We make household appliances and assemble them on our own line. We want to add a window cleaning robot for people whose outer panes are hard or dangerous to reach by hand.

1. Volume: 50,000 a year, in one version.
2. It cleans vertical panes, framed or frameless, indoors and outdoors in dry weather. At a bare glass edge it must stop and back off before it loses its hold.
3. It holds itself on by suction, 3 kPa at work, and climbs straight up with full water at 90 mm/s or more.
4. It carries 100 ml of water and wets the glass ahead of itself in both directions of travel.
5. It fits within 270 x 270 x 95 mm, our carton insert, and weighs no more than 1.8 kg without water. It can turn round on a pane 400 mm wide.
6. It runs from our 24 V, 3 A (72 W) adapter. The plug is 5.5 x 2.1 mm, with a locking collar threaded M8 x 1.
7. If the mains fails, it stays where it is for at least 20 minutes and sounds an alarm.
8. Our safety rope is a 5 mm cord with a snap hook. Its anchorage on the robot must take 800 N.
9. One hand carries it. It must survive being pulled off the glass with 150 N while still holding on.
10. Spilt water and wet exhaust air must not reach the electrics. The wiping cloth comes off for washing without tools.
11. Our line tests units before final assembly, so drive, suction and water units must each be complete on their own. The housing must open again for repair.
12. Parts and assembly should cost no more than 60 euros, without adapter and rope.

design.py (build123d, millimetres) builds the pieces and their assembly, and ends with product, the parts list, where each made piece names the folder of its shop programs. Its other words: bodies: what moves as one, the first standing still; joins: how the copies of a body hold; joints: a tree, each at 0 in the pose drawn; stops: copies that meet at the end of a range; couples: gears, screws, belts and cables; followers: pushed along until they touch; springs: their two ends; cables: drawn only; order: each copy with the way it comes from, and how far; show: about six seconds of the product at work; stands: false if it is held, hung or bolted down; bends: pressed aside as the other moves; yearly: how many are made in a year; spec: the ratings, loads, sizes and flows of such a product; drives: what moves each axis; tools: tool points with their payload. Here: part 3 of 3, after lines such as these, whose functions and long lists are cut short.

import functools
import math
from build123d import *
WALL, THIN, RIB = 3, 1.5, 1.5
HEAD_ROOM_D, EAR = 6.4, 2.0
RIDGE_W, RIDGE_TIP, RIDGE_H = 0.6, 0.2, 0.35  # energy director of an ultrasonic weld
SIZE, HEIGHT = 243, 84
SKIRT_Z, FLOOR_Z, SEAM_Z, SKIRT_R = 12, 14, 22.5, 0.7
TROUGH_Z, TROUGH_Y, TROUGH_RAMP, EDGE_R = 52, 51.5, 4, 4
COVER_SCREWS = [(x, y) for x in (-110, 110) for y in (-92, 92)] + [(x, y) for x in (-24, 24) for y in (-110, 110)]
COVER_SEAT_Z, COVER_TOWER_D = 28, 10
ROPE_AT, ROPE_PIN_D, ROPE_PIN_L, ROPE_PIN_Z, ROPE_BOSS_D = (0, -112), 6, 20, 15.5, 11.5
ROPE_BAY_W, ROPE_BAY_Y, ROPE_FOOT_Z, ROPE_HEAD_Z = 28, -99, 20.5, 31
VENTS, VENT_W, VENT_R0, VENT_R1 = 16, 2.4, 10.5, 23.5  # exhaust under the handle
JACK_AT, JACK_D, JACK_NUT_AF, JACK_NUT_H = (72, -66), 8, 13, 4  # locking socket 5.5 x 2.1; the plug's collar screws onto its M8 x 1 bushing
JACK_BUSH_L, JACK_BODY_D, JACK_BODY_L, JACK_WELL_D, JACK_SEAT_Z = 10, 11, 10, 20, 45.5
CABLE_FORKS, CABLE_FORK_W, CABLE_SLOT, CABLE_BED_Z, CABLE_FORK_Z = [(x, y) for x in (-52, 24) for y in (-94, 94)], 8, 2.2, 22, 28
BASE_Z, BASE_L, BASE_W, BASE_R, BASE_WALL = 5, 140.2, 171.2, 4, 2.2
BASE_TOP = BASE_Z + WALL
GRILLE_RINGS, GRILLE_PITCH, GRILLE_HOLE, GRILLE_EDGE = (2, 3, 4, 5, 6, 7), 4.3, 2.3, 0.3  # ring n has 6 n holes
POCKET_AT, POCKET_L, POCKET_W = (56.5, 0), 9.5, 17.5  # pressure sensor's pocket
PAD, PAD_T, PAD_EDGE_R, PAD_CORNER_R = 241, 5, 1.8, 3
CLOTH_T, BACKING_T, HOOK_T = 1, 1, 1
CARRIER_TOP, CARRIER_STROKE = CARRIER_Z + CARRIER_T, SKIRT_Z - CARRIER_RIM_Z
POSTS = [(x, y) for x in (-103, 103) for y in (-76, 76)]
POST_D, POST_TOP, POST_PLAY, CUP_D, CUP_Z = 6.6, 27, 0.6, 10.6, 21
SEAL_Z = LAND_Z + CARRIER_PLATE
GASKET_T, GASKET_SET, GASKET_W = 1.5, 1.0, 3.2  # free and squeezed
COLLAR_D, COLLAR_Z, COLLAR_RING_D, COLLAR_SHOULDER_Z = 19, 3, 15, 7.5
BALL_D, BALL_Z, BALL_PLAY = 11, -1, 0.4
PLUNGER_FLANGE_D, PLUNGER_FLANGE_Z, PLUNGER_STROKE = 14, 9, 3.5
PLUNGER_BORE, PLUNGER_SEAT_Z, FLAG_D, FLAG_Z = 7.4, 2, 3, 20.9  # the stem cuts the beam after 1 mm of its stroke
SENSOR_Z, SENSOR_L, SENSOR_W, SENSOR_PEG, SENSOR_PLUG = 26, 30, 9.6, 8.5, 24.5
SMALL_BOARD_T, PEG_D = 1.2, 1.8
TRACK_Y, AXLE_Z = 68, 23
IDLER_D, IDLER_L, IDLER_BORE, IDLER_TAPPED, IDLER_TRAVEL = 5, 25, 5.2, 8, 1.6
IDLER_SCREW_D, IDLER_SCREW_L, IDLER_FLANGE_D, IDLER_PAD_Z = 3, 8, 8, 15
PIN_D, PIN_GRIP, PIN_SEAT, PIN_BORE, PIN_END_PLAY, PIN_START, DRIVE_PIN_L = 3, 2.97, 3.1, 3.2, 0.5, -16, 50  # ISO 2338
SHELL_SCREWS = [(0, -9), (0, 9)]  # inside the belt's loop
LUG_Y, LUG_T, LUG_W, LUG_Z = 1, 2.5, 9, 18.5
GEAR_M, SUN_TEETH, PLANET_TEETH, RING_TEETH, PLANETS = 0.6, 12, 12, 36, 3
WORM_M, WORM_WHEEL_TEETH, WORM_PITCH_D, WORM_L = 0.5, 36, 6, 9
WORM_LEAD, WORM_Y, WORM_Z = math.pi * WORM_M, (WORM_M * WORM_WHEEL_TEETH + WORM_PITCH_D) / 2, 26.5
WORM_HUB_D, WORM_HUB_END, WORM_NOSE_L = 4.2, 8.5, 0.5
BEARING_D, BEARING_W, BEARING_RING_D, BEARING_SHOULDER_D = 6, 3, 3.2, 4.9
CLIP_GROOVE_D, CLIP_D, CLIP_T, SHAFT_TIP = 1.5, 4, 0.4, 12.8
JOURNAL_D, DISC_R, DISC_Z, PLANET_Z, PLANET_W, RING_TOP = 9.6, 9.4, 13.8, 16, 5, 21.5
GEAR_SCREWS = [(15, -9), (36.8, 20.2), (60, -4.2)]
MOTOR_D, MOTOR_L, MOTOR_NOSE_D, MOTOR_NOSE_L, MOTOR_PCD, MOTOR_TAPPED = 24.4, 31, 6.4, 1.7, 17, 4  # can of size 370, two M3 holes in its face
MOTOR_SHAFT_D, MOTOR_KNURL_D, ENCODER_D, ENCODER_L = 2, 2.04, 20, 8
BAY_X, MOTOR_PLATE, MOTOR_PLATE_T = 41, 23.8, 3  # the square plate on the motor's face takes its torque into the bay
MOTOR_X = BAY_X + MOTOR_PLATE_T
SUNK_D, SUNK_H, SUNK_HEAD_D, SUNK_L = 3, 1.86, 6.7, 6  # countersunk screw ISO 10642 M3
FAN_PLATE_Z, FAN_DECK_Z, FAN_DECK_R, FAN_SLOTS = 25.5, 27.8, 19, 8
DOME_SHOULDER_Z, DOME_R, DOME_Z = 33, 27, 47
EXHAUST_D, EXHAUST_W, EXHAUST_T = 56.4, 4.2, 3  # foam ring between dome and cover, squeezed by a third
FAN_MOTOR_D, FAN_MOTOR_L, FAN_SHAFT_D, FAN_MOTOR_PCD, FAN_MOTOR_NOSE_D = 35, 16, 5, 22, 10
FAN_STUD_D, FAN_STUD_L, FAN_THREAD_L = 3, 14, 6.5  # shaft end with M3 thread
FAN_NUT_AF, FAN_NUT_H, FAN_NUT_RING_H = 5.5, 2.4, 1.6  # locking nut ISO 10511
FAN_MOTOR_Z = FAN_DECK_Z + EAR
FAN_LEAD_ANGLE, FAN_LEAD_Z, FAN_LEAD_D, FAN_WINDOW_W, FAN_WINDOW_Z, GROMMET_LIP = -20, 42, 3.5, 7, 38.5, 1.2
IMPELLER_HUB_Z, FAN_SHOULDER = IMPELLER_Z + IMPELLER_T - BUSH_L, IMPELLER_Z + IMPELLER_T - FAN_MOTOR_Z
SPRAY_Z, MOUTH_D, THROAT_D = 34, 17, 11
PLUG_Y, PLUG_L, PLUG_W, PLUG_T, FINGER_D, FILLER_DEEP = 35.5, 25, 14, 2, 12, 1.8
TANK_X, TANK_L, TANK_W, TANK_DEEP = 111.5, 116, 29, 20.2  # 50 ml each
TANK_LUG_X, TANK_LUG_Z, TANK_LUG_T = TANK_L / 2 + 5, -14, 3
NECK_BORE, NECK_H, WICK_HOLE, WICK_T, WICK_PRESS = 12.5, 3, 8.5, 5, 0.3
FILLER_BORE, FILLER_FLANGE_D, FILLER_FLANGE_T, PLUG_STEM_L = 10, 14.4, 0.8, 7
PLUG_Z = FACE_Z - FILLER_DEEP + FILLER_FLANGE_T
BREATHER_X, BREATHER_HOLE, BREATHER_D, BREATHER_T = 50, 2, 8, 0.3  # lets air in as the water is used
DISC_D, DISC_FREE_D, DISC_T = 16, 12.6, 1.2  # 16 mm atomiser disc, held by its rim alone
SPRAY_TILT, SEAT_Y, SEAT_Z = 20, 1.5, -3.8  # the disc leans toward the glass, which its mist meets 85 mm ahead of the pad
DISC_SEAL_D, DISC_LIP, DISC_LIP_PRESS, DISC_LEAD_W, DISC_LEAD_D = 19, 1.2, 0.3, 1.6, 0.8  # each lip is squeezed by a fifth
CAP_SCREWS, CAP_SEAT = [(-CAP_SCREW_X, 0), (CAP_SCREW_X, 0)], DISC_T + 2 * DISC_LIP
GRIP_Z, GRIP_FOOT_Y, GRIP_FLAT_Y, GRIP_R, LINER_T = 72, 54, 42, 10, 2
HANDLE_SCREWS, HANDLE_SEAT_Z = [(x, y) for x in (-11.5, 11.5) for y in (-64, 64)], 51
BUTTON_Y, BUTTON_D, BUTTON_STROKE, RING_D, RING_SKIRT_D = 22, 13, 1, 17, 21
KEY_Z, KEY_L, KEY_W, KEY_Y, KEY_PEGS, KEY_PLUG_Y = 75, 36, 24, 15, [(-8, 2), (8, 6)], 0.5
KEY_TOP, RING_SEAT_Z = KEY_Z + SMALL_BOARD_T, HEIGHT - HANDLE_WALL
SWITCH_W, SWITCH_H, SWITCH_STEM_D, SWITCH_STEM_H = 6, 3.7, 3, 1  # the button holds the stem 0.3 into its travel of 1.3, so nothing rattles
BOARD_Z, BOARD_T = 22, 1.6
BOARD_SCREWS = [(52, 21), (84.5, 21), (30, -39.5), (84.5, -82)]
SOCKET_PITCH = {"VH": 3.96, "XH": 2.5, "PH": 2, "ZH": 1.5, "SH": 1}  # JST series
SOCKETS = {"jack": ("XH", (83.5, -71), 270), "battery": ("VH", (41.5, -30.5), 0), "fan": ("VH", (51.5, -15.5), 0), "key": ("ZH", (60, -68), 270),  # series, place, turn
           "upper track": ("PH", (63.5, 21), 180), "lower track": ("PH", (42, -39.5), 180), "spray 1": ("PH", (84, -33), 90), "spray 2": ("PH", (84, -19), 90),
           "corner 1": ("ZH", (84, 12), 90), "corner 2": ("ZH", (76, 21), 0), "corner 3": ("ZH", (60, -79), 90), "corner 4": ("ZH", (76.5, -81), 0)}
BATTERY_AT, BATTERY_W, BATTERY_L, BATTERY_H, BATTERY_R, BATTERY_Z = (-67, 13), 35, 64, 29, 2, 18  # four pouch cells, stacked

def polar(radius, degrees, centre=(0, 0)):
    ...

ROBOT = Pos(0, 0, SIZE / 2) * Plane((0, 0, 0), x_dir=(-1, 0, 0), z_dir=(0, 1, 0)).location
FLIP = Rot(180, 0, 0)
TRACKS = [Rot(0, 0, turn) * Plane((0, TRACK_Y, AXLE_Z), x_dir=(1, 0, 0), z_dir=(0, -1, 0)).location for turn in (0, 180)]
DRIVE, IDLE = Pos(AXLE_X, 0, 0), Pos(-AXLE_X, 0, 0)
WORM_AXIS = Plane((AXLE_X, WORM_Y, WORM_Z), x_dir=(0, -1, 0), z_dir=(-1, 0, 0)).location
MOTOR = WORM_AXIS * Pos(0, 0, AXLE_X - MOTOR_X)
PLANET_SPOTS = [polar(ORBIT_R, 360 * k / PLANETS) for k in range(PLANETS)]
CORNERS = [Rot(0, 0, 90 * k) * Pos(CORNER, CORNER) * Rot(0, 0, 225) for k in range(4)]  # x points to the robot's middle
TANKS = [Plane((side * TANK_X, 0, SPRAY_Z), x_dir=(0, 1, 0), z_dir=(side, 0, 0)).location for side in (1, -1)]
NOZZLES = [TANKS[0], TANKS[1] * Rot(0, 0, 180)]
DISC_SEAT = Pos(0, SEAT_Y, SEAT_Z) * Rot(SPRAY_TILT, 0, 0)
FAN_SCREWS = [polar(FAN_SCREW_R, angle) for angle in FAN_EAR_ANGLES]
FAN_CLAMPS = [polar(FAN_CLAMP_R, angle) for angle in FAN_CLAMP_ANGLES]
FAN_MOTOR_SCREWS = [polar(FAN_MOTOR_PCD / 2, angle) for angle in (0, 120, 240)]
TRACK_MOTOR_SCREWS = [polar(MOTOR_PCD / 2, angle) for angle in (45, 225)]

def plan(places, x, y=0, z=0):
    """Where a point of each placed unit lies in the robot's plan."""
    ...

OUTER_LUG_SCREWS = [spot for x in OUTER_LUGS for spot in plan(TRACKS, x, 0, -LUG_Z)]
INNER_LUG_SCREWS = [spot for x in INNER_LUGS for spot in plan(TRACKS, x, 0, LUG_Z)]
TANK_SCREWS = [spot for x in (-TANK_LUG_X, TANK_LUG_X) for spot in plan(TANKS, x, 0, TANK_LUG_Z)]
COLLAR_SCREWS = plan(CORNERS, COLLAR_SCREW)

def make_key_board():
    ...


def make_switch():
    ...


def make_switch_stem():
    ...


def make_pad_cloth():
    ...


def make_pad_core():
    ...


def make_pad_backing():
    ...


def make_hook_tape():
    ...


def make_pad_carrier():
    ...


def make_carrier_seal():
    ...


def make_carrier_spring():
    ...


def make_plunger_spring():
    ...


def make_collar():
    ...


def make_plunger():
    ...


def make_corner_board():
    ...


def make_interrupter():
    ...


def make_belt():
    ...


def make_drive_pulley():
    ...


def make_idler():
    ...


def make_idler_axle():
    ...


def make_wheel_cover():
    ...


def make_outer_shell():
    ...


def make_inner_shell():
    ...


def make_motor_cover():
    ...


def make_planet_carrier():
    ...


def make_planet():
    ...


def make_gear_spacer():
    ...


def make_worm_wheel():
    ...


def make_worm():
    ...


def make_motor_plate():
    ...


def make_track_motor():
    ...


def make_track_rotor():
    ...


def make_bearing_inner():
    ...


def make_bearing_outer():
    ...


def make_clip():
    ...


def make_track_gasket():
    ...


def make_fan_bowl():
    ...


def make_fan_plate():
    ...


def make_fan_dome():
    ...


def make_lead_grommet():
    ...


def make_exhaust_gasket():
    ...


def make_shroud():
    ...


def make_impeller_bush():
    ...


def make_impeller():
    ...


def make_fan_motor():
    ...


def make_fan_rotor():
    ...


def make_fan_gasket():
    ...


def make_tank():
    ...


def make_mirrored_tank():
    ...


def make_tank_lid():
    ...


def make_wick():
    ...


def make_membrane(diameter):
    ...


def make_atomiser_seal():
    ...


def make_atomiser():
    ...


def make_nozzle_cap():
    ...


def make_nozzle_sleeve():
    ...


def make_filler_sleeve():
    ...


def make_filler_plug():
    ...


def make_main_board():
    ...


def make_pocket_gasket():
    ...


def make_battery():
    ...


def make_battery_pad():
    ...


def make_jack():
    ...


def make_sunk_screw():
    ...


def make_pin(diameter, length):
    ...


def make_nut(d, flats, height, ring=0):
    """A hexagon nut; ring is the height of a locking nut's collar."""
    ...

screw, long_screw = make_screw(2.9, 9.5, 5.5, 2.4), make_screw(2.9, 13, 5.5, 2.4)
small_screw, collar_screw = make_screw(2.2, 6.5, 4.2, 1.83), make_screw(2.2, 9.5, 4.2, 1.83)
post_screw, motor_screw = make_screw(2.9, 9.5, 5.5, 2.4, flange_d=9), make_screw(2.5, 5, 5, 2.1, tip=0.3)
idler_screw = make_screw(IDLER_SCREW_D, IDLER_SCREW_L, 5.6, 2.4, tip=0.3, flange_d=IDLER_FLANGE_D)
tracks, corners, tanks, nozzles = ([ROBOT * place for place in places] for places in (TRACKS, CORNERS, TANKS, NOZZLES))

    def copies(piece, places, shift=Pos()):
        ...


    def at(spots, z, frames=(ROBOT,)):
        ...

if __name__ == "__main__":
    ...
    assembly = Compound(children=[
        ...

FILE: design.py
        ROBOT * Pos(0, 0, KEY_Z) * make_key_board(),  # Key board-1
        ROBOT * Pos(0, BUTTON_Y, KEY_TOP) * make_switch(),  # Tact switch-1
        ROBOT * Pos(0, BUTTON_Y, KEY_TOP) * make_switch_stem(),  # Tact switch stem-1
        ROBOT * make_pad_cloth(),  # Pad cloth-1
        ROBOT * Pos(0, 0, CLOTH_T) * make_pad_core(),  # Pad core-1
        ROBOT * Pos(0, 0, PAD_T - BACKING_T) * make_pad_backing(),  # Pad backing-1
        ROBOT * Pos(0, 0, PAD_T) * make_hook_tape(),  # Hook tape-1
        ROBOT * make_pad_carrier(),  # Pad carrier-1
        ROBOT * Pos(0, 0, SEAL_Z) * make_carrier_seal(),  # Carrier seal-1
        *copies(make_carrier_spring(), at(POSTS, CARRIER_TOP)),  # Carrier spring
        *copies(make_collar(), corners),  # Collar
        *copies(make_plunger(), corners),  # Plunger
        *copies(make_plunger_spring(), corners, Pos(0, 0, PLUNGER_SEAT_Z)),  # Plunger spring
        *copies(make_corner_board(), corners, Pos(0, 0, SENSOR_Z)),  # Corner board
        *copies(make_interrupter(), corners, Pos(0, 0, SENSOR_Z)),  # Photo interrupter
        *copies(make_outer_shell(), tracks),  # Outer shell
        *copies(make_inner_shell(), tracks),  # Inner shell
        *copies(make_motor_cover(), tracks),  # Motor cover
        *copies(make_belt(), tracks),  # Track belt
        *copies(make_drive_pulley(), tracks, DRIVE),  # Drive pulley
        *copies(make_idler(), tracks, IDLE),  # Idler
        *copies(make_wheel_cover(), [track * axle for track in tracks for axle in (DRIVE, IDLE)]),  # Wheel cover
        *copies(make_pin(PIN_D, DRIVE_PIN_L), tracks, DRIVE * Pos(0, 0, PIN_START)),  # Drive axle
        *copies(make_idler_axle(), tracks, IDLE),  # Idler axle
        *copies(make_planet_carrier(), tracks, DRIVE),  # Planet carrier
        *copies(make_planet(), at(PLANET_SPOTS, PLANET_Z + 0.15, [track * DRIVE for track in tracks])),  # Planet
        *copies(make_gear_spacer(), tracks, DRIVE * Pos(0, 0, RING_TOP)),  # Gear spacer
        *copies(make_worm_wheel(), tracks, DRIVE),  # Worm wheel
        *copies(make_worm(), tracks, WORM_AXIS),  # Worm
        *copies(make_bearing_inner(), tracks, WORM_AXIS * Pos(0, 0, WORM_HUB_END)),  # Worm bearing inner ring
        *copies(make_bearing_outer(), tracks, WORM_AXIS * Pos(0, 0, WORM_HUB_END)),  # Worm bearing outer ring
        *copies(make_clip(), tracks, WORM_AXIS * Pos(0, 0, WORM_HUB_END + BEARING_W + 0.02)),  # Worm clip
        *copies(make_track_motor(), tracks, MOTOR),  # Track motor
        *copies(make_track_rotor(), tracks, MOTOR),  # Track rotor
        *copies(make_motor_plate(), tracks, MOTOR),  # Motor plate
        *copies(make_track_gasket(), at(plan(TRACKS, 0), BASE_TOP)),  # Track gasket
        ROBOT * make_fan_bowl(),  # Fan bowl-1
        ROBOT * make_fan_plate(),  # Fan plate-1
        ROBOT * make_fan_dome(),  # Fan dome-1
        ROBOT * Rot(0, 0, FAN_LEAD_ANGLE) * make_lead_grommet(),  # Lead grommet-1
        ROBOT * Pos(0, 0, TROUGH_Z - WALL - EXHAUST_T) * make_exhaust_gasket(),  # Exhaust gasket-1
        ROBOT * make_impeller(),  # Impeller-1
        ROBOT * Pos(0, 0, IMPELLER_HUB_Z) * make_impeller_bush(),  # Impeller bush-1
        ROBOT * make_shroud(),  # Shroud-1
        ROBOT * Pos(0, 0, FAN_MOTOR_Z) * make_fan_motor(),  # Fan motor-1
        ROBOT * Pos(0, 0, FAN_MOTOR_Z) * make_fan_rotor(),  # Fan rotor-1
        ROBOT * Pos(0, 0, BASE_TOP) * make_fan_gasket(),  # Fan gasket-1
        tanks[0] * make_tank(),  # Tank-1
        tanks[1] * make_mirrored_tank(),  # Mirrored tank-1
        *copies(make_tank_lid(), tanks, Pos(0, 0, -TANK_DEEP - RIDGE_H)),  # Tank lid
        *copies(make_wick(), tanks, Pos(0, WICK_T / 2, -TANK_DEEP - RIDGE_H) * Rot(90, 0, 0)),  # Wick
        *copies(make_membrane(BREATHER_D), tanks, Pos(BREATHER_X, 0)),  # Breather membrane
        *copies(make_atomiser_seal(), nozzles, DISC_SEAT),  # Atomiser seal
        *copies(make_atomiser(), nozzles, DISC_SEAT * Pos(0, 0, DISC_LIP)),  # Atomiser disc
        *copies(make_nozzle_cap(), nozzles),  # Nozzle cap
        *copies(make_nozzle_sleeve(), tanks),  # Nozzle sleeve
        *copies(make_filler_sleeve(), tanks, Pos(PLUG_Y, 0)),  # Filler sleeve
        *copies(make_filler_plug(), tanks, Pos(PLUG_Y, 0, PLUG_Z)),  # Filler plug
        ROBOT * Pos(0, 0, BOARD_Z) * make_main_board(),  # Main board-1
        ROBOT * Pos(*POCKET_AT, BOARD_Z - GASKET_T) * make_pocket_gasket(),  # Pocket gasket-1
        ROBOT * Pos(*BATTERY_AT, BATTERY_Z) * make_battery(),  # Battery-1
        ROBOT * Pos(*BATTERY_AT, BATTERY_Z + BATTERY_H) * make_battery_pad(),  # Battery pad-1
        ROBOT * Pos(*JACK_AT, JACK_SEAT_Z) * make_jack(),  # DC jack-1
        ROBOT * Pos(*JACK_AT, JACK_SEAT_Z + EAR) * make_nut(JACK_D, JACK_NUT_AF, JACK_NUT_H),  # Jack nut-1
        ROBOT * Pos(0, 0, IMPELLER_HUB_Z) * FLIP * make_nut(FAN_STUD_D, FAN_NUT_AF, FAN_NUT_H, FAN_NUT_RING_H),  # Impeller nut-1
        *copies(screw, at(COVER_SCREWS, COVER_SEAT_Z - EAR), FLIP),  # Cover screw
        *copies(long_screw, at(HANDLE_SCREWS, HANDLE_SEAT_Z), FLIP),  # Handle screw
        *copies(post_screw, at(POSTS, POST_TOP)),  # Post screw
        *copies(collar_screw, at(COLLAR_SCREWS, SENSOR_Z + SMALL_BOARD_T)),  # Collar screw
        *copies(screw, at(SHELL_SCREWS, -WALL, tracks), FLIP),  # Shell screw
        *copies(idler_screw, [track * IDLE * end for track in tracks for end in (FLIP, Pos())], Pos(0, 0, IDLER_PAD_Z)),  # Idler screw
        *copies(small_screw, at(GEAR_SCREWS, WORM_Z + THIN, tracks)),  # Gear case screw
        *copies(make_sunk_screw(), at(TRACK_MOTOR_SCREWS, MOTOR_PLATE_T, [track * MOTOR for track in tracks])),  # Track motor screw
        *copies(screw, at(OUTER_LUG_SCREWS + INNER_LUG_SCREWS, AXLE_Z + LUG_Y + LUG_T)),  # Track screw
        *copies(long_screw, at(FAN_SCREWS, FAN_PLATE_Z + 2 * EAR)),  # Fan screw
        *copies(collar_screw, at(FAN_CLAMPS, FAN_PLATE_Z + 2 * EAR)),  # Fan clamp screw
        *copies(motor_screw, at(FAN_MOTOR_SCREWS, FAN_DECK_Z), FLIP),  # Fan motor screw
        *copies(screw, at(TANK_SCREWS, SPRAY_Z + TANK_LUG_T / 2)),  # Tank screw
        *copies(small_screw, at(CAP_SCREWS, EAR, tanks)),  # Cap screw
        *copies(small_screw, at(BOARD_SCREWS, BOARD_Z + BOARD_T)),  # Board screw
    ])


# ---------------------------------------------------------------- the product
def point(x, y, z, frame=Pos()):
    return [round(v, 3) for v in (ROBOT * frame * Pos(x, y, z)).position]


def way(x, y, z, frame=Pos()):
    return [round(b - a, 3) for a, b in zip(point(0, 0, 0, frame), point(x, y, z, frame))]


def named(piece, *numbers):
    return [f"{piece}-{n}" for n in numbers]


def every(piece, count):
    return named(piece, *range(1, count + 1))


def put(copies, direction=None, travel=40):
    return {"put": copies, "from": direction, "travel": travel} if direction else {"put": copies}


def lead(diameter, colours, spots, socket, rise=11, first_row=None, side=Vector(1, 1, 1)):
    """A bundle of wires through robot coordinates and down into its socket on the main board; the colours stand in the order of the pins.

    first_row is the step from pin to pin where it starts in a socket too; side is where the first wire lies in the bundle."""
    series, at, turn = SOCKETS[socket]
    spots = [Vector(spot) for spot in spots] + [Vector(*at, BOARD_Z + BOARD_T + height) for height in (rise, 1)]
    rows = {0: first_row, len(spots) - 1: Vector(polar(SOCKET_PITCH[series], turn))}
    wires = [{"d": diameter, "finish": f"{colour} rubber", "through": []} for colour in colours.split()]
    radius = diameter / 2 / math.sin(math.pi / len(wires))
    for k, spot in enumerate(spots):
        heading = (spots[min(k + 1, len(spots) - 1)] - spots[max(k - 1, 0)]).normalized()
        side = (side - heading * side.dot(heading)).normalized()
        for n, wire in enumerate(wires):
            u, v = polar(radius, 360 * n / len(wires))
            off = side * u + heading.cross(side) * v if rows.get(k) is None else rows[k] * (n - (len(wires) - 1) / 2)
            wire["through"].append(["frame", point(*(spot + off)), way(*heading)])
    return wires


def corner_lead(n, spots, rise=11):
    x, y = plan(CORNERS, SENSOR_PLUG)[n - 1]
    start = [(x, y, SENSOR_Z + SMALL_BOARD_T + 1), (x, y, SENSOR_Z + 10)]
    return lead(0.8, "red white black", start + spots, f"corner {n}", rise, Vector(plan(CORNERS, SENSOR_PLUG, -SOCKET_PITCH["ZH"])[n - 1]) - Vector(x, y))


def in_forks(side, z):
    """The way of a lead through the cable forks on one side."""
    return [(x + step, y, z) for x, y in CABLE_FORKS if y * side > 0 for step in (-4, 4)]


def from_atomiser(k):
    """From the disc's face through the seal's notch, and along the tank to its lower end."""
    lie, side, end = CAP_SEAT - DISC_LEAD_D / 2, (-1, 1)[k], TANK_L / 2
    notch = [DISC_SEAT * Pos(0, r, z) for r, z in ((DISC_D / 4 + 0.5, DISC_LIP + DISC_T), (DISC_FREE_D / 2, lie), (DISC_SEAL_D / 2 + 0.5, lie))]
    face = [Pos(side * x, y, z) for x, y, z in ((2.5, 12.4, 3), (8, 12.4, 2.4), (24, 11.5, 2), (end - 2, 9.5, 2), (end + 6, 8.5, -3), (end + 9, 7.5, -16))]
    return [tuple((NOZZLES[k] * spot).position) for spot in notch + face]


def from_encoder(k):
    x = MOTOR_X + MOTOR_L + ENCODER_L / 2 + 1.5
    return [tuple((TRACKS[k] * Pos(x, WORM_Y, WORM_Z + ENCODER_D / 2 + out)).position) for out in (0, 4)]


OUT, IN = way(0, 0, 1), way(0, 0, -1)  # away from the glass, toward it
SIDES = ("upper", "lower")
PLANETARY = 1 + RING_TEETH / SUN_TEETH
TRACK_MOTOR = "DC motor 370, 24 V 5 W, 7200 rpm, shaft knurled and grooved, with Hall encoder and suppression capacitors"
FAN_MOTOR = "brushless fan motor 12 to 24 V, 40 W at most, speed set by PWM up to 24000 rpm, 35 x 16, with tacho output, and with driver, Hall sensor and windings sealed in resin"
BEARING = "ball bearing 692ZZ, 2 x 6 x 3"
MOTOR_CORES = "orange white black red yellow green"
SWITCH = "long-travel tact switch 6 x 6 x 5, 1.3 mm, 2.5 N"
BLACK, GREY, WHITE, TURQUOISE = "#202022 plastic", "dark grey plastic", "white plastic", "#78c0c8"


def made(material, finish, **more):
    return {"material": material, "finish": finish, **more}

PIECES = {
    "Chassis": made("PC-ABS", BLACK), "Cover": made("PC-ABS", BLACK), "Handle": made("PC-ABS", BLACK), "Handle liner": made("PC-ABS", BLACK),
    "Light ring": made("PC", "clear"), "Button": made("ABS", BLACK),
    # Microfibre on closed-cell EVA and loop fabric; the gaskets are closed-cell EPDM, the wick polyester
    "Pad cloth": made("fabric", TURQUOISE + " fabric"), "Pad core": made("foam", "dark grey foam"), "Pad backing": made("fabric", "black fabric"),
    "Hook tape": made("fabric", "black fabric"), "Pad carrier": made("PC-ABS", BLACK), "Carrier seal": made("rubber EPDM", "black rubber"),
    "Carrier spring": made("stainless steel 304", "stainless steel"), "Plunger spring": made("stainless steel 304", "stainless steel"),
    "Collar": made("PC-ABS", BLACK), "Plunger": made("acetal (POM)", "#38383a plastic"),
    "Outer shell": made("PA6-GF30", BLACK), "Inner shell": made("PA6-GF30", BLACK), "Motor cover": made("PA6-GF30", BLACK), "Motor plate": made("PA6-GF30", BLACK),
    "Drive pulley": made("acetal (POM)", BLACK), "Idler": made("acetal (POM)", BLACK),
    "Wheel cover": made("acetal (POM)", BLACK), "Planet carrier": made("acetal (POM)", WHITE), "Planet": made("PA6", WHITE),
    "Gear spacer": made("acetal (POM)", WHITE), "Worm wheel": made("acetal (POM)", WHITE), "Worm": made("brass C360", "brass"),
    "Track gasket": made("foam", "black foam"), "Fan gasket": made("foam", "black foam"), "Pocket gasket": made("foam", "black foam"), "Battery pad": made("foam", "black foam"),
    "Fan bowl": made("PA6-GF30", GREY), "Fan plate": made("PA6-GF30", GREY), "Fan dome": made("PA6-GF30", GREY), "Impeller": made("PC-ABS", GREY), "Shroud": made("PC-ABS", GREY),
    "Impeller bush": made("brass C360", "brass"), "Lead grommet": made("silicone", "black rubber"), "Exhaust gasket": made("foam", "black foam"),
    "Tank": made("ABS", WHITE), "Mirrored tank": made("ABS", WHITE), "Tank lid": made("ABS", WHITE), "Wick": made("felt", "white felt"), "Atomiser seal": made("silicone", "black rubber"),
    "Nozzle cap": made("ABS", BLACK), "Nozzle sleeve": made("silicone", "black rubber"), "Filler sleeve": made("silicone", "black rubber"), "Filler plug": made("silicone", "#5a8f92 rubber"),
    "Main board": made("FR4", "green plastic"), "Corner board": made("FR4", "green plastic"), "Key board": made("FR4", "green plastic"),
}
for name, piece in PIECES.items():
    piece["folder"] = name.lower().replace(" ", "_")
PIECES |= {
    "Track belt": {"bought": "timing belt T5-240, 5 mm pitch, 18 wide, with aramid cords and a smooth backing of soft grip rubber", "finish": "black rubber", "material": "rubber CR", "grams": 11},
    "Worm bearing inner ring": {"bought": BEARING, "finish": "steel", "material": "steel", "grams": 0.1}, "Worm bearing outer ring": {"bought": BEARING, "finish": "steel", "material": "steel", "grams": 0.3},
    "Worm clip": {"bought": f"DIN6799 {CLIP_GROOVE_D}"},
    "Track motor": {"bought": TRACK_MOTOR, "finish": "zinc steel", "material": "steel", "grams": 40,
                    "threads": [{"male": False, "d": SUNK_D, "pitch": 0.5, "from": [x, y, 0], "to": [x, y, -MOTOR_TAPPED]} for x, y in TRACK_MOTOR_SCREWS]},
    "Track rotor": {"bought": TRACK_MOTOR, "finish": "steel", "material": "steel", "grams": 20},
    "Fan motor": {"bought": FAN_MOTOR, "finish": "zinc steel", "material": "steel", "grams": 58,
                  "threads": [{"male": False, "d": 2.5, "pitch": 0.45, "from": [x, y, 0], "to": [x, y, 4.5]} for x, y in FAN_MOTOR_SCREWS]},
    "Fan rotor": {"bought": FAN_MOTOR, "finish": "steel", "material": "steel", "grams": 18,
                  "threads": [{"male": True, "d": FAN_STUD_D, "pitch": 0.5, "from": [0, 0, FAN_SHOULDER - FAN_STUD_L], "to": [0, 0, FAN_SHOULDER - FAN_STUD_L + FAN_THREAD_L]}]},
    "Tact switch": {"bought": SWITCH, "finish": "black plastic", "grams": 0.2}, "Tact switch stem": {"bought": SWITCH, "finish": "grey plastic", "grams": 0.02},
    "Photo interrupter": {"bought": "slotted photo interrupter RPI-352, gap 3 mm", "finish": "black plastic", "material": "PC", "grams": 0.2},
    "Atomiser disc": {"bought": "piezo mesh atomiser disc 16 mm, 108 kHz, 2 W", "finish": "stainless steel", "material": "stainless steel 316", "grams": 1},
    "Battery": {"bought": "lithium-polymer battery pack 4S, 14.8 V 1.3 Ah, 6 A continuous, with protection, balancer and 10k thermistor", "finish": "blue plastic", "grams": 122},
    "Breather membrane": {"bought": "self-adhesive vent, 8 mm, ePTFE membrane on a polyester carrier", "finish": WHITE, "material": "PET", "grams": 0.02},
    "Sound membrane": {"bought": "self-adhesive acoustic vent, 18 mm, ePTFE membrane on a polyester carrier", "finish": BLACK, "material": "PET", "grams": 0.05},
    "DC jack": {"bought": "locking DC panel jack 5.5 x 2.1, 30 V 5 A, bushing M8 x 1", "finish": "nickel", "grams": 5,
                "threads": [{"male": True, "d": JACK_D, "pitch": 1, "from": [0, 0, 0], "to": [0, 0, JACK_BUSH_L]}]},
    "Jack nut": {"bought": "ISO4035 M8x1"}, "Impeller nut": {"bought": "ISO10511 M3"},
    "Drive axle": {"bought": f"ISO2338 3x{DRIVE_PIN_L}", "finish": "stainless steel"}, "Rope pin": {"bought": f"ISO2338 {ROPE_PIN_D}x{ROPE_PIN_L}", "finish": "stainless steel"},
    "Idler axle": {"bought": f"round spacer {IDLER_D} x {IDLER_L}, tapped M3 at both ends", "finish": "stainless steel", "material": "stainless steel 303", "grams": 3,
                   "threads": [{"male": False, "d": IDLER_SCREW_D, "pitch": 0.5, "from": [0, 0, end * IDLER_L / 2], "to": [0, 0, end * (IDLER_L / 2 - IDLER_TAPPED)]} for end in (-1, 1)]},
    "Idler screw": {"bought": f"flanged pan head screw M3 x {IDLER_SCREW_L}, flange {IDLER_FLANGE_D}, with thread lock patch", "finish": "zinc steel", "material": "steel", "grams": 0.9,
                    "threads": [{"male": True, "d": IDLER_SCREW_D, "pitch": 0.5, "from": [0, 0, 0], "to": [0, 0, -IDLER_SCREW_L]}]},
    "Post screw": {"bought": "flanged thread-forming screw 2.9 x 9.5, flange 9", "finish": "zinc steel", "material": "steel", "grams": 1.1,
                   "threads": [{"male": True, "d": 2.9, "pitch": -1.3, "from": [0, 0, 0], "to": [0, 0, -9.5]}]},
    "Fan motor screw": {"bought": "ISO7045 M2.5x5"}, "Track motor screw": {"bought": f"ISO10642 M3x{SUNK_L}"},  # both with a thread-locking patch
    **{name: {"bought": "TAPPING 2.2x9.5"} for name in ("Collar screw", "Fan clamp screw")},
    **{name: {"bought": "TAPPING 2.9x9.5"} for name in ("Cover screw", "Shell screw", "Track screw", "Tank screw")},
    **{name: {"bought": "TAPPING 2.9x13"} for name in ("Handle screw", "Fan screw")},
    **{name: {"bought": "TAPPING 2.2x6.5"} for name in ("Gear case screw", "Cap screw", "Board screw")},
}

BODIES = {"frame": ["Chassis-1"], "impeller": ["Impeller-1", "Impeller bush-1", "Shroud-1", "Fan rotor-1", "Impeller nut-1"], "button": ["Button-1"], "switch": ["Tact switch stem-1"],
          "pad": ["Pad carrier-1", "Carrier seal-1", "Hook tape-1", "Pad backing-1", "Pad core-1", "Pad cloth-1", *every("Post screw", 4)]}
# Tape, seal, gaskets, membranes and battery pad are self-adhesive. The welds are ultrasonic: tank lids and shroud are drawn standing on
# the energy directors, by whose height they sink as these melt
JOINS = [["Pad backing-1", "Hook tape-1", "linked"],
         ["Hook tape-1", "Pad carrier-1", "glue"], ["Carrier seal-1", "Pad carrier-1", "glue"], ["Pad core-1", "Pad backing-1", "glue"], ["Pad cloth-1", "Pad backing-1", "sew"],
         ["Pad cloth-1", "Pad core-1", "glue"], ["Exhaust gasket-1", "Cover-1", "glue"], ["Sound membrane-1", "Cover-1", "glue"],
         ["Shroud-1", "Impeller-1", "weld"], ["Impeller-1", "Impeller bush-1", "overmould"], ["Tact switch-1", "Key board-1", "solder"],
         ["Fan gasket-1", "Chassis-1", "glue"], ["Pocket gasket-1", "Main board-1", "glue"], ["Battery pad-1", "Battery-1", "glue"]]
JOINTS = [{"name": "fan", "type": "hinge", "on": "frame", "moves": "impeller", "at": point(0, 0, FAN_MOTOR_Z), "axis": IN},
          {"name": "pad float", "type": "slide", "on": "frame", "moves": "pad", "at": point(0, 0, CUP_Z), "axis": OUT, "range": [0, CARRIER_STROKE]},
          {"name": "button", "type": "slide", "on": "frame", "moves": "button", "at": point(0, BUTTON_Y, HEIGHT), "axis": IN, "range": [0, BUTTON_STROKE]},
          {"name": "switch", "type": "slide", "on": "frame", "moves": "switch", "at": point(0, BUTTON_Y, KEY_TOP + SWITCH_H), "axis": IN, "range": [0, BUTTON_STROKE]}]
STOPS = [{"joint": "pad float", "at": 0, "between": ["Post screw-1", "Chassis-1"]}, {"joint": "pad float", "at": CARRIER_STROKE, "between": ["Pad carrier-1", "Chassis-1"]},
         {"joint": "button", "at": 0, "between": ["Button-1", "Light ring-1"]}, {"joint": "button", "at": BUTTON_STROKE, "between": ["Button-1", "Tact switch stem-1"]},
         {"joint": "switch", "at": BUTTON_STROKE, "between": ["Tact switch stem-1", "Tact switch-1"]}]
SPRINGS = [{"copy": f"Carrier spring-{n}", "from": ["pad", point(x, y, CARRIER_TOP)], "to": ["frame", point(x, y, CUP_Z)]} for n, (x, y) in enumerate(POSTS, 1)]
DRIVES = [{"joint": "fan", "by": ["Fan motor-1", "Fan rotor-1"], "rated": 0.012, "peak": 0.03, "speed": 144000}]  # 30 W at the shaft for 40 W in
COUPLES, GROUPS = [], []

for n, corner in enumerate(CORNERS, 1):
    BODIES[f"plunger {n}"] = [f"Plunger-{n}"]
    JOINS.append([f"Photo interrupter-{n}", f"Corner board-{n}", "solder"])
    JOINTS.append({"name": f"edge sensor {n}", "type": "slide", "on": "frame", "moves": f"plunger {n}", "at": point(0, 0, COLLAR_SHOULDER_Z, corner), "axis": OUT, "range": [0, PLUNGER_STROKE]})
    STOPS += [{"joint": f"edge sensor {n}", "at": 0, "between": [f"Plunger-{n}", f"Collar-{n}"]}, {"joint": f"edge sensor {n}", "at": PLUNGER_STROKE, "between": [f"Plunger-{n}", "Chassis-1"]}]
    SPRINGS.append({"copy": f"Plunger spring-{n}", "from": [f"plunger {n}", point(0, 0, PLUNGER_SEAT_Z, corner)], "to": ["frame", point(0, 0, FLOOR_Z, corner)]})
    GROUPS.append({"group": f"corner board {n}", "steps": [put([f"Corner board-{n}"]), put([f"Photo interrupter-{n}"], IN, 10)]})

for n, (side, track, tank) in enumerate(zip(SIDES, TRACKS, ("Tank-1", "Mirrored tank-1")), 1):
    inboard, outboard, shaft = way(0, 0, 1, track), way(0, 0, -1, track), way(0, 0, 1, track * WORM_AXIS)
    axis, planets = way(0, -1, 0), [PLANETS * (n - 1) + k + 1 for k in range(PLANETS)]
    hinge = lambda name, on, at, about=axis: JOINTS.append({"name": f"{side} {name}", "type": "hinge", "on": on, "moves": f"{side} {name}", "at": at, "axis": about})
    # A wheel cover is a free flange, shut in between wheel and shell, that the belt takes along
    BODIES |= {f"{side} track": [f"Drive pulley-{n}", f"Wheel cover-{2 * n - 1}", f"Planet carrier-{n}"], f"{side} idler": [f"Idler-{n}", f"Wheel cover-{2 * n}"],
               f"{side} sun": [f"Worm wheel-{n}"], f"{side} worm": [f"Worm-{n}", f"Track rotor-{n}", f"Worm bearing inner ring-{n}", f"Worm clip-{n}"]}
    hinge("track", "frame", point(0, 0, 0, track * DRIVE))
    hinge("idler", "frame", point(0, 0, 0, track * IDLE))
    hinge("sun", "frame", point(0, 0, WORM_Z, track * DRIVE))
    hinge("worm", "frame", point(0, 0, 0, track * MOTOR), shaft)
    for k, (x, y) in zip(planets, PLANET_SPOTS):
        BODIES[f"{side} planet {k}"] = [f"Planet-{k}"]
        hinge(f"planet {k}", f"{side} track", point(x, y, PLANET_Z + PLANET_W / 2, track * DRIVE))
        COUPLES.append({"follows": f"{side} planet {k}", "drive": f"{side} track", "ratio": -RING_TEETH / PLANET_TEETH, "between": [f"Planet-{k}", f"Inner shell-{n}"], "planet": True})
    COUPLES += [{"follows": f"{side} idler", "drive": f"{side} track", "between": [f"Idler-{n}", f"Drive pulley-{n}"], "belt": f"Track belt-{n}"},
                {"follows": f"{side} sun", "drive": f"{side} track", "ratio": PLANETARY, "between": [f"Worm wheel-{n}", f"Planet-{planets[0]}"], "planet": True},
                {"follows": f"{side} worm", "drive": f"{side} sun", "ratio": (-1) ** n * WORM_WHEEL_TEETH, "between": [f"Worm-{n}", f"Worm wheel-{n}"]}]
    DRIVES.append({"joint": f"{side} track", "by": [f"Track motor-{n}", f"Track rotor-{n}"], "rated": 0.35, "peak": 0.7, "speed": 300})
    JOINS += [[f"Worm-{n}", f"Track rotor-{n}", "press"], [f"Worm clip-{n}", f"Track rotor-{n}", "snap"], [f"Drive axle-{n}", f"Outer shell-{n}", "press"], [f"Track gasket-{n}", "Chassis-1", "glue"],
              [f"Tank lid-{n}", tank, "weld"], [f"Breather membrane-{n}", tank, "glue"], [f"Filler sleeve-{n}", tank, "press"], [f"Nozzle sleeve-{n}", f"Nozzle cap-{n}", "press"]]
    outward, inward, spray = way(0, 0, 1, TANKS[n - 1]), way(0, 0, -1, TANKS[n - 1]), way(0, 0, 1, NOZZLES[n - 1] * DISC_SEAT)
    BODIES[f"filler plug {n}"] = [f"Filler plug-{n}"]
    JOINTS.append({"name": f"filler plug {n}", "type": "slide", "on": "frame", "moves": f"filler plug {n}", "at": point(PLUG_Y, 0, PLUG_Z, TANKS[n - 1]), "axis": outward,
                   "range": [0, 2 * PLUG_STEM_L], "comes_out": True, "holds_by": [f"Filler plug-{n}", f"Filler sleeve-{n}"]})
    STOPS.append({"joint": f"filler plug {n}", "at": 0, "between": [f"Filler plug-{n}", f"Filler sleeve-{n}"]})
    GROUPS += [
        {"group": f"{side} motor", "steps": [put([f"Track motor-{n}", f"Track rotor-{n}"]), put([f"Motor plate-{n}"], shaft, 30),
                                             put(named("Track motor screw", 2 * n - 1, 2 * n), shaft, 15), put([f"Worm-{n}"], shaft, 25),
                                             put([f"Worm bearing inner ring-{n}", f"Worm bearing outer ring-{n}"], shaft, 10), put([f"Worm clip-{n}"], way(-1, 0, 0, track * WORM_AXIS), 10)]},
        {"group": f"{side} module", "steps": [
            put([f"Outer shell-{n}"]), put([f"Drive axle-{n}", f"Idler axle-{n}"], inboard), put([f"Idler screw-{2 * n - 1}"], outboard, 20), put([f"Drive pulley-{n}", f"Idler-{n}"], inboard, 60),
            put([f"Track belt-{n}"], inboard, 60), put(named("Wheel cover", 2 * n - 1, 2 * n), inboard), put([f"Inner shell-{n}"], inboard),
            put(named("Shell screw", 2 * n - 1, 2 * n), outboard, 30), put([f"Idler screw-{2 * n}"], inboard, 20), put([f"Planet carrier-{n}"], inboard, 50), put(named("Planet", *planets), inboard, 30),
            put([f"Gear spacer-{n}"], inboard, 30), put([f"Worm wheel-{n}"], inboard, 30), put([f"@{side} motor"], inboard), put([f"Motor cover-{n}"], inboard, 30),
            put(named("Gear case screw", 3 * n - 2, 3 * n - 1, 3 * n), inboard, 25)]},
        {"group": f"lid {n}", "steps": [put([f"Tank lid-{n}"]), put([f"Wick-{n}"], outward, 10)]},
        {"group": f"atomiser {n}", "steps": [put([f"Atomiser disc-{n}"]), put([f"Atomiser seal-{n}"], spray, 10)]},
        {"group": f"sprayer {n}", "steps": [
            put([tank]), put([f"@lid {n}"], inward, 30), put([f"@atomiser {n}"], outward, 15),
            put([f"Nozzle cap-{n}"], outward, 10), put(named("Cap screw", 2 * n - 1, 2 * n), outward, 15), put([f"Breather membrane-{n}"], outward, 10)]}]

# The fan core is spun before it goes into the bowl, and the shroud's rim is milled until the wheel is balanced to grade G6.3
ORDER = GROUPS + [
    {"group": "fan wheel", "steps": [put(["Impeller bush-1"]), put(["Impeller-1"], IN, 15), put(["Shroud-1"], IN, 15)]},
    {"group": "fan core", "steps": [put(["Fan plate-1"]), put(["Fan motor-1", "Fan rotor-1"], OUT, 30), put(every("Fan motor screw", 3), IN, 20), put(["@fan wheel"], IN, 20),
                                    put(["Impeller nut-1"], IN, 20)]},
    {"group": "fan unit", "steps": [put(["Fan bowl-1"]), put(["@fan core"], OUT, 50), put(["Fan dome-1"], OUT), put(every("Fan clamp screw", len(FAN_CLAMPS)), OUT, 20),
                                    put(["Lead grommet-1"], OUT, 15)]},
    {"group": "keys", "steps": [put(["Key board-1"]), put(["Tact switch-1", "Tact switch stem-1"], OUT, 10)]},
    {"group": "grip", "steps": [put(["Handle liner-1"]), put(["@keys"], OUT, 10)]},
    {"group": "handle", "steps": [put(["Handle-1"]), put(["Light ring-1"], IN), put(["Button-1"], IN), put(["@grip"], IN)]},
    {"group": "top", "steps": [put(["Cover-1"]), put(["@handle"], OUT, 20), put(every("Handle screw", 4), IN, 45), put(["DC jack-1"], IN), put(["Jack nut-1"], OUT, 20),
                               put(["Exhaust gasket-1", "Sound membrane-1"], IN)]},
    {"group": "controller", "steps": [put(["Main board-1"]), put(["Pocket gasket-1"], IN, 10)]},
    {"group": "pad", "steps": [put(["Pad cloth-1"]), put(["Pad core-1"], OUT, 10), put(["Pad backing-1"], OUT, 10)]},
    *[{"group": f"feeler {n}", "steps": [put([f"Collar-{n}"]), put([f"Plunger-{n}"], OUT, 30), put([f"Plunger spring-{n}"], OUT, 30)]} for n in range(1, 5)],
    {"group": "carrier", "steps": [put(["Pad carrier-1"]), put(["Carrier seal-1"], OUT, 25), put(every("Carrier spring", 4), OUT, 25)]},
    put(["Chassis-1"]),
    *[step for n in range(1, 5) for step in (put([f"@feeler {n}"], IN, 30), put([f"@corner board {n}"], OUT, 20), put([f"Collar screw-{n}"], OUT, 20))],
    put(["@carrier"], IN), put(every("Post screw", 4), OUT, 25),
    put([*every("Track gasket", 2), "Fan gasket-1"], OUT), put(["@upper module"], OUT, 50), put(["@lower module"], OUT, 50), put(every("Track screw", 8), OUT),
    put(["@fan unit"], OUT, 50), put(every("Fan screw", 4), OUT),
    put(["@sprayer 1"], OUT), put(["@sprayer 2"], OUT), put(every("Tank screw", 4), OUT, 30),
    put(["@controller"], OUT), put(every("Board screw", 4), OUT), put(["Battery-1"], OUT), put(["Battery pad-1"], OUT, 10),
    put(["Rope pin-1"], OUT, 20), put(["@top"], OUT), put(every("Cover screw", len(COVER_SCREWS)), IN),
    *[put(copies, way(0, 0, 1, tank), 20) for n, tank in enumerate(TANKS, 1) for copies in ([f"Nozzle sleeve-{n}", f"Filler sleeve-{n}"], [f"Filler plug-{n}"])],
    put(["Hook tape-1"], IN, 15), put(["@pad"], IN, 15)]

# Supply rails
#   24 V, 3 A from the adapter: DC jack > J1 > fuse and surge diode > changeover switch Q2 > motor rail, which also feeds the lithium charger U3
#     (0.4 A, 16.8 V within 1 %; it ends by itself, and watches the pack's thermistor). The controller pauses it while a track motor draws over 0.25 A.
#   14.8 V from the battery when the adapter fails: J2 (10 A) > fuse (6.3 A) > switch Q3 (35 A) > diode D3 (5 A) > motor rail. The fan alone keeps
#     running, slowed to 22000 rpm: 1.86 A with the controller, for 36 minutes; without a command, at the fan's limit and a flat pack, it is 3.5 A.
#     The rail itself holds Q3 on, so a controller that resets can't drop it; the controller must pull it off, once the robot is off the glass.
#   3.3 V, 0.8 A from the step-down converter: controller, inertial and pressure sensors, encoders, corner boards, key board, buzzer.
# Loads and inputs
#   Fan motor, 28 W at work and 40 W at most (1.7 A at 24 V): motor rail, speed command and tacho on J3 (10 A). Without a command it runs at full speed.
#   Track motors, 0.25 A each and limited to 0.5 A: H-bridges U5 and U6 on J4 and J5, with their encoders in the same six-core leads.
#     The controller reads both currents; their rise tells it that the robot has met the window's frame.
#   Atomisers, 1.7 W at 80 V peak to peak, one at a time: the two halves of bridge U7, through matching networks, on J6 and J7.
#     The controller reads the bridge's current to find each disc's resonance, and to stop a dry one.
#   Edge sensors: J8 to J11. Button and lights: J12; a short press pauses tracks and spray, and only a long one stops the fan.
#   Buzzer, 0.2 A: transistor Q6 on the main board; it sounds while the robot hangs on its battery.
# The leads of jack and key board have a loop, so that the cover lifts 80 mm before they are unplugged.
CABLES = [
    *lead(1.4, "red black", [(*JACK_AT, JACK_SEAT_Z - JACK_BODY_L), (71.6, -64.3, 32.3), (70.7, -59.5, 30.3), (68.5, -51, 31), (66.5, -42, 33), (68, -33, 35), (74, -30.5, 36), (78.5, -35, 36.5),
                             (80, -45, 38), (82, -55, 41), (83.5, -65, 41.5)], "jack", 11),
    *lead(1.5, "black yellow red", [(BATTERY_AT[0], BATTERY_AT[1] - BATTERY_L / 2, 37), (BATTERY_AT[0] + 3, -22.5, 37),
                                    (-55, -23.5, 38), (-44, -22, 39), (-32, -20, 39.5), (-18, -30, 39.5), (0, -35, 39.5), (22, -33, 42), (35, -31, 44)], "battery", 15),
    *lead(1.4, "red black blue yellow", [(*polar(r, FAN_LEAD_ANGLE), z) for r, z in ((FAN_MOTOR_D / 2, FAN_LEAD_Z), (DOME_R + 2, FAN_LEAD_Z), (45, FAN_LEAD_Z + 2))], "fan", 15),
    *lead(0.9, MOTOR_CORES, from_encoder(0) + [(78.5, 20, 39), (73, 14, 41), (65, 15, 39.5)], "upper track", 10),
    *lead(0.9, MOTOR_CORES, from_encoder(1) + [(-79, -24.5, 38.5), (-72, -24, 43.5), (-54, -23.5, 44), (-32, -20, 44), (-18, -30, 44), (0, -37, 44), (24, -40, 44), (38, -40, 42)], "lower track"),
    *lead(0.7, "blue white black green", [(0, KEY_PLUG_Y - 1, KEY_TOP + 1), (0, -12, 76.3), (0, -36, 76.3), (-1, -52, 70), (-2, -63, 61), (-1.5, -66, 55), (2.5, -68, 50.2),
                                          (11, -69.5, 49.3), (24, -69.5, 49.3), (37, -68, 49), (46, -62, 48), (50, -50, 44), (54, -43, 42), (59.5, -47, 40), (60, -60, 40)],
          "key", first_row=Vector(SOCKET_PITCH["SH"], 0)),
    *lead(DISC_LEAD_D, "white black", from_atomiser(0) + [(88, -64, 38), (86.5, -44, 40)], "spray 1", side=Vector(0, 1, 0)),
    *lead(DISC_LEAD_D, "white black", from_atomiser(1) + [(-86, -71, 36), (-76, -84, 28), *in_forks(-1, 25.5), (42, -93, 32), (54, -85, 42), (63.5, -72, 42.5), (64, -46, 42), (78, -24, 41)], "spray 2",
          side=Vector(0, 1, 0)),
    *corner_lead(1, [(90, 89, 40.5), (86.3, 74, 39), (86.3, 30, 39), (85, 18, 39)]),
    *corner_lead(2, [(-89, 94, 40.5), (-78, 94, 33), *in_forks(1, 23.3), (60, 92, 27), (80, 78, 29), (86, 56, 31), (86.3, 32, 31.5), (84, 23, 34.5), (79, 21, 35)], 7),
    *corner_lead(3, [(-89, -95, 40.3), (-80, -97, 32), (-68, -95.5, 23.5), *in_forks(-1, 23.3), (44, -95.5, 29), (55, -87, 38.5)]),
    *corner_lead(4, [(90, -91, 41), (80, -84, 40.5)]),
]

ON_GLASS = {"pad float": CARRIER_STROKE / 2, **{f"edge sensor {n}": -BALL_Z + CARRIER_STROKE / 2 for n in range(1, 5)}}

product = {
    "name": "Window cleaning robot",
    "yearly": 50000,
    "pieces": PIECES, "bodies": BODIES, "joins": JOINS, "joints": JOINTS, "stops": STOPS, "couples": COUPLES, "springs": SPRINGS, "drives": DRIVES,
    "followers": [{"joint": "switch", "between": ["Tact switch stem-1", "Button-1"], "toward": -1}],  # the switch's own rubber dome returns both
    "bends": [["Carrier seal-1", "Chassis-1"]],
    "cables": CABLES, "order": ORDER,
    "tools": [{"on": "Tank-1", "at": point(0, SEAT_Y, SEAT_Z, NOZZLES[0]), "payload_kg": 0.05}, {"on": "Mirrored tank-1", "at": point(0, SEAT_Y, SEAT_Z, NOZZLES[1]), "payload_kg": 0.05}],
    "stands": False,  # its own suction holds it on the pane
    "show": [{"move": {"button": BUTTON_STROKE}, "seconds": 0.3},
             {"move": {"button": 0, "fan": 1080, **ON_GLASS}, "seconds": 0.9},
             {"move": {"fan": 3600, "upper track": 540, "lower track": 540}, "seconds": 2, "steady": True},
             {"move": {"fan": 3960, "edge sensor 2": 0, "edge sensor 3": 0}, "seconds": 0.3},
             {"move": {"fan": 4680, "upper track": 420, "lower track": 420, **ON_GLASS}, "seconds": 0.6},
             {"move": {"fan": 5760, "upper track": 660, "lower track": 180}, "seconds": 0.9},
             {"move": {"fan": 7200, "upper track": 980, "lower track": 500}, "seconds": 1.2, "steady": True}],
    "spec": {"size": [SIZE, HEIGHT, SIZE], "grams": 1500, "volts": 24, "watts": 72,
             "loads": [{"on": "Handle-1", "newtons": 150, "way": OUT, "at": point(0, 0, GRIP_Z)},  # pulled off the glass while the fan runs
                       {"on": "Rope pin-1", "newtons": 800, "way": way(0, -1, 0), "at": point(0, ROPE_AT[1] + ROPE_PIN_D / 2, (ROPE_FOOT_Z + ROPE_HEAD_Z) / 2)}],  # the rope stops a fall
             "flows": [{"of": "air", "bar": 0.03, "in": point(0, 2 * GRILLE_PITCH, BASE_Z - 0.6), "out": point(VENT_R1 - 4, 0, TROUGH_Z - 1), "bore": 2}]},
}
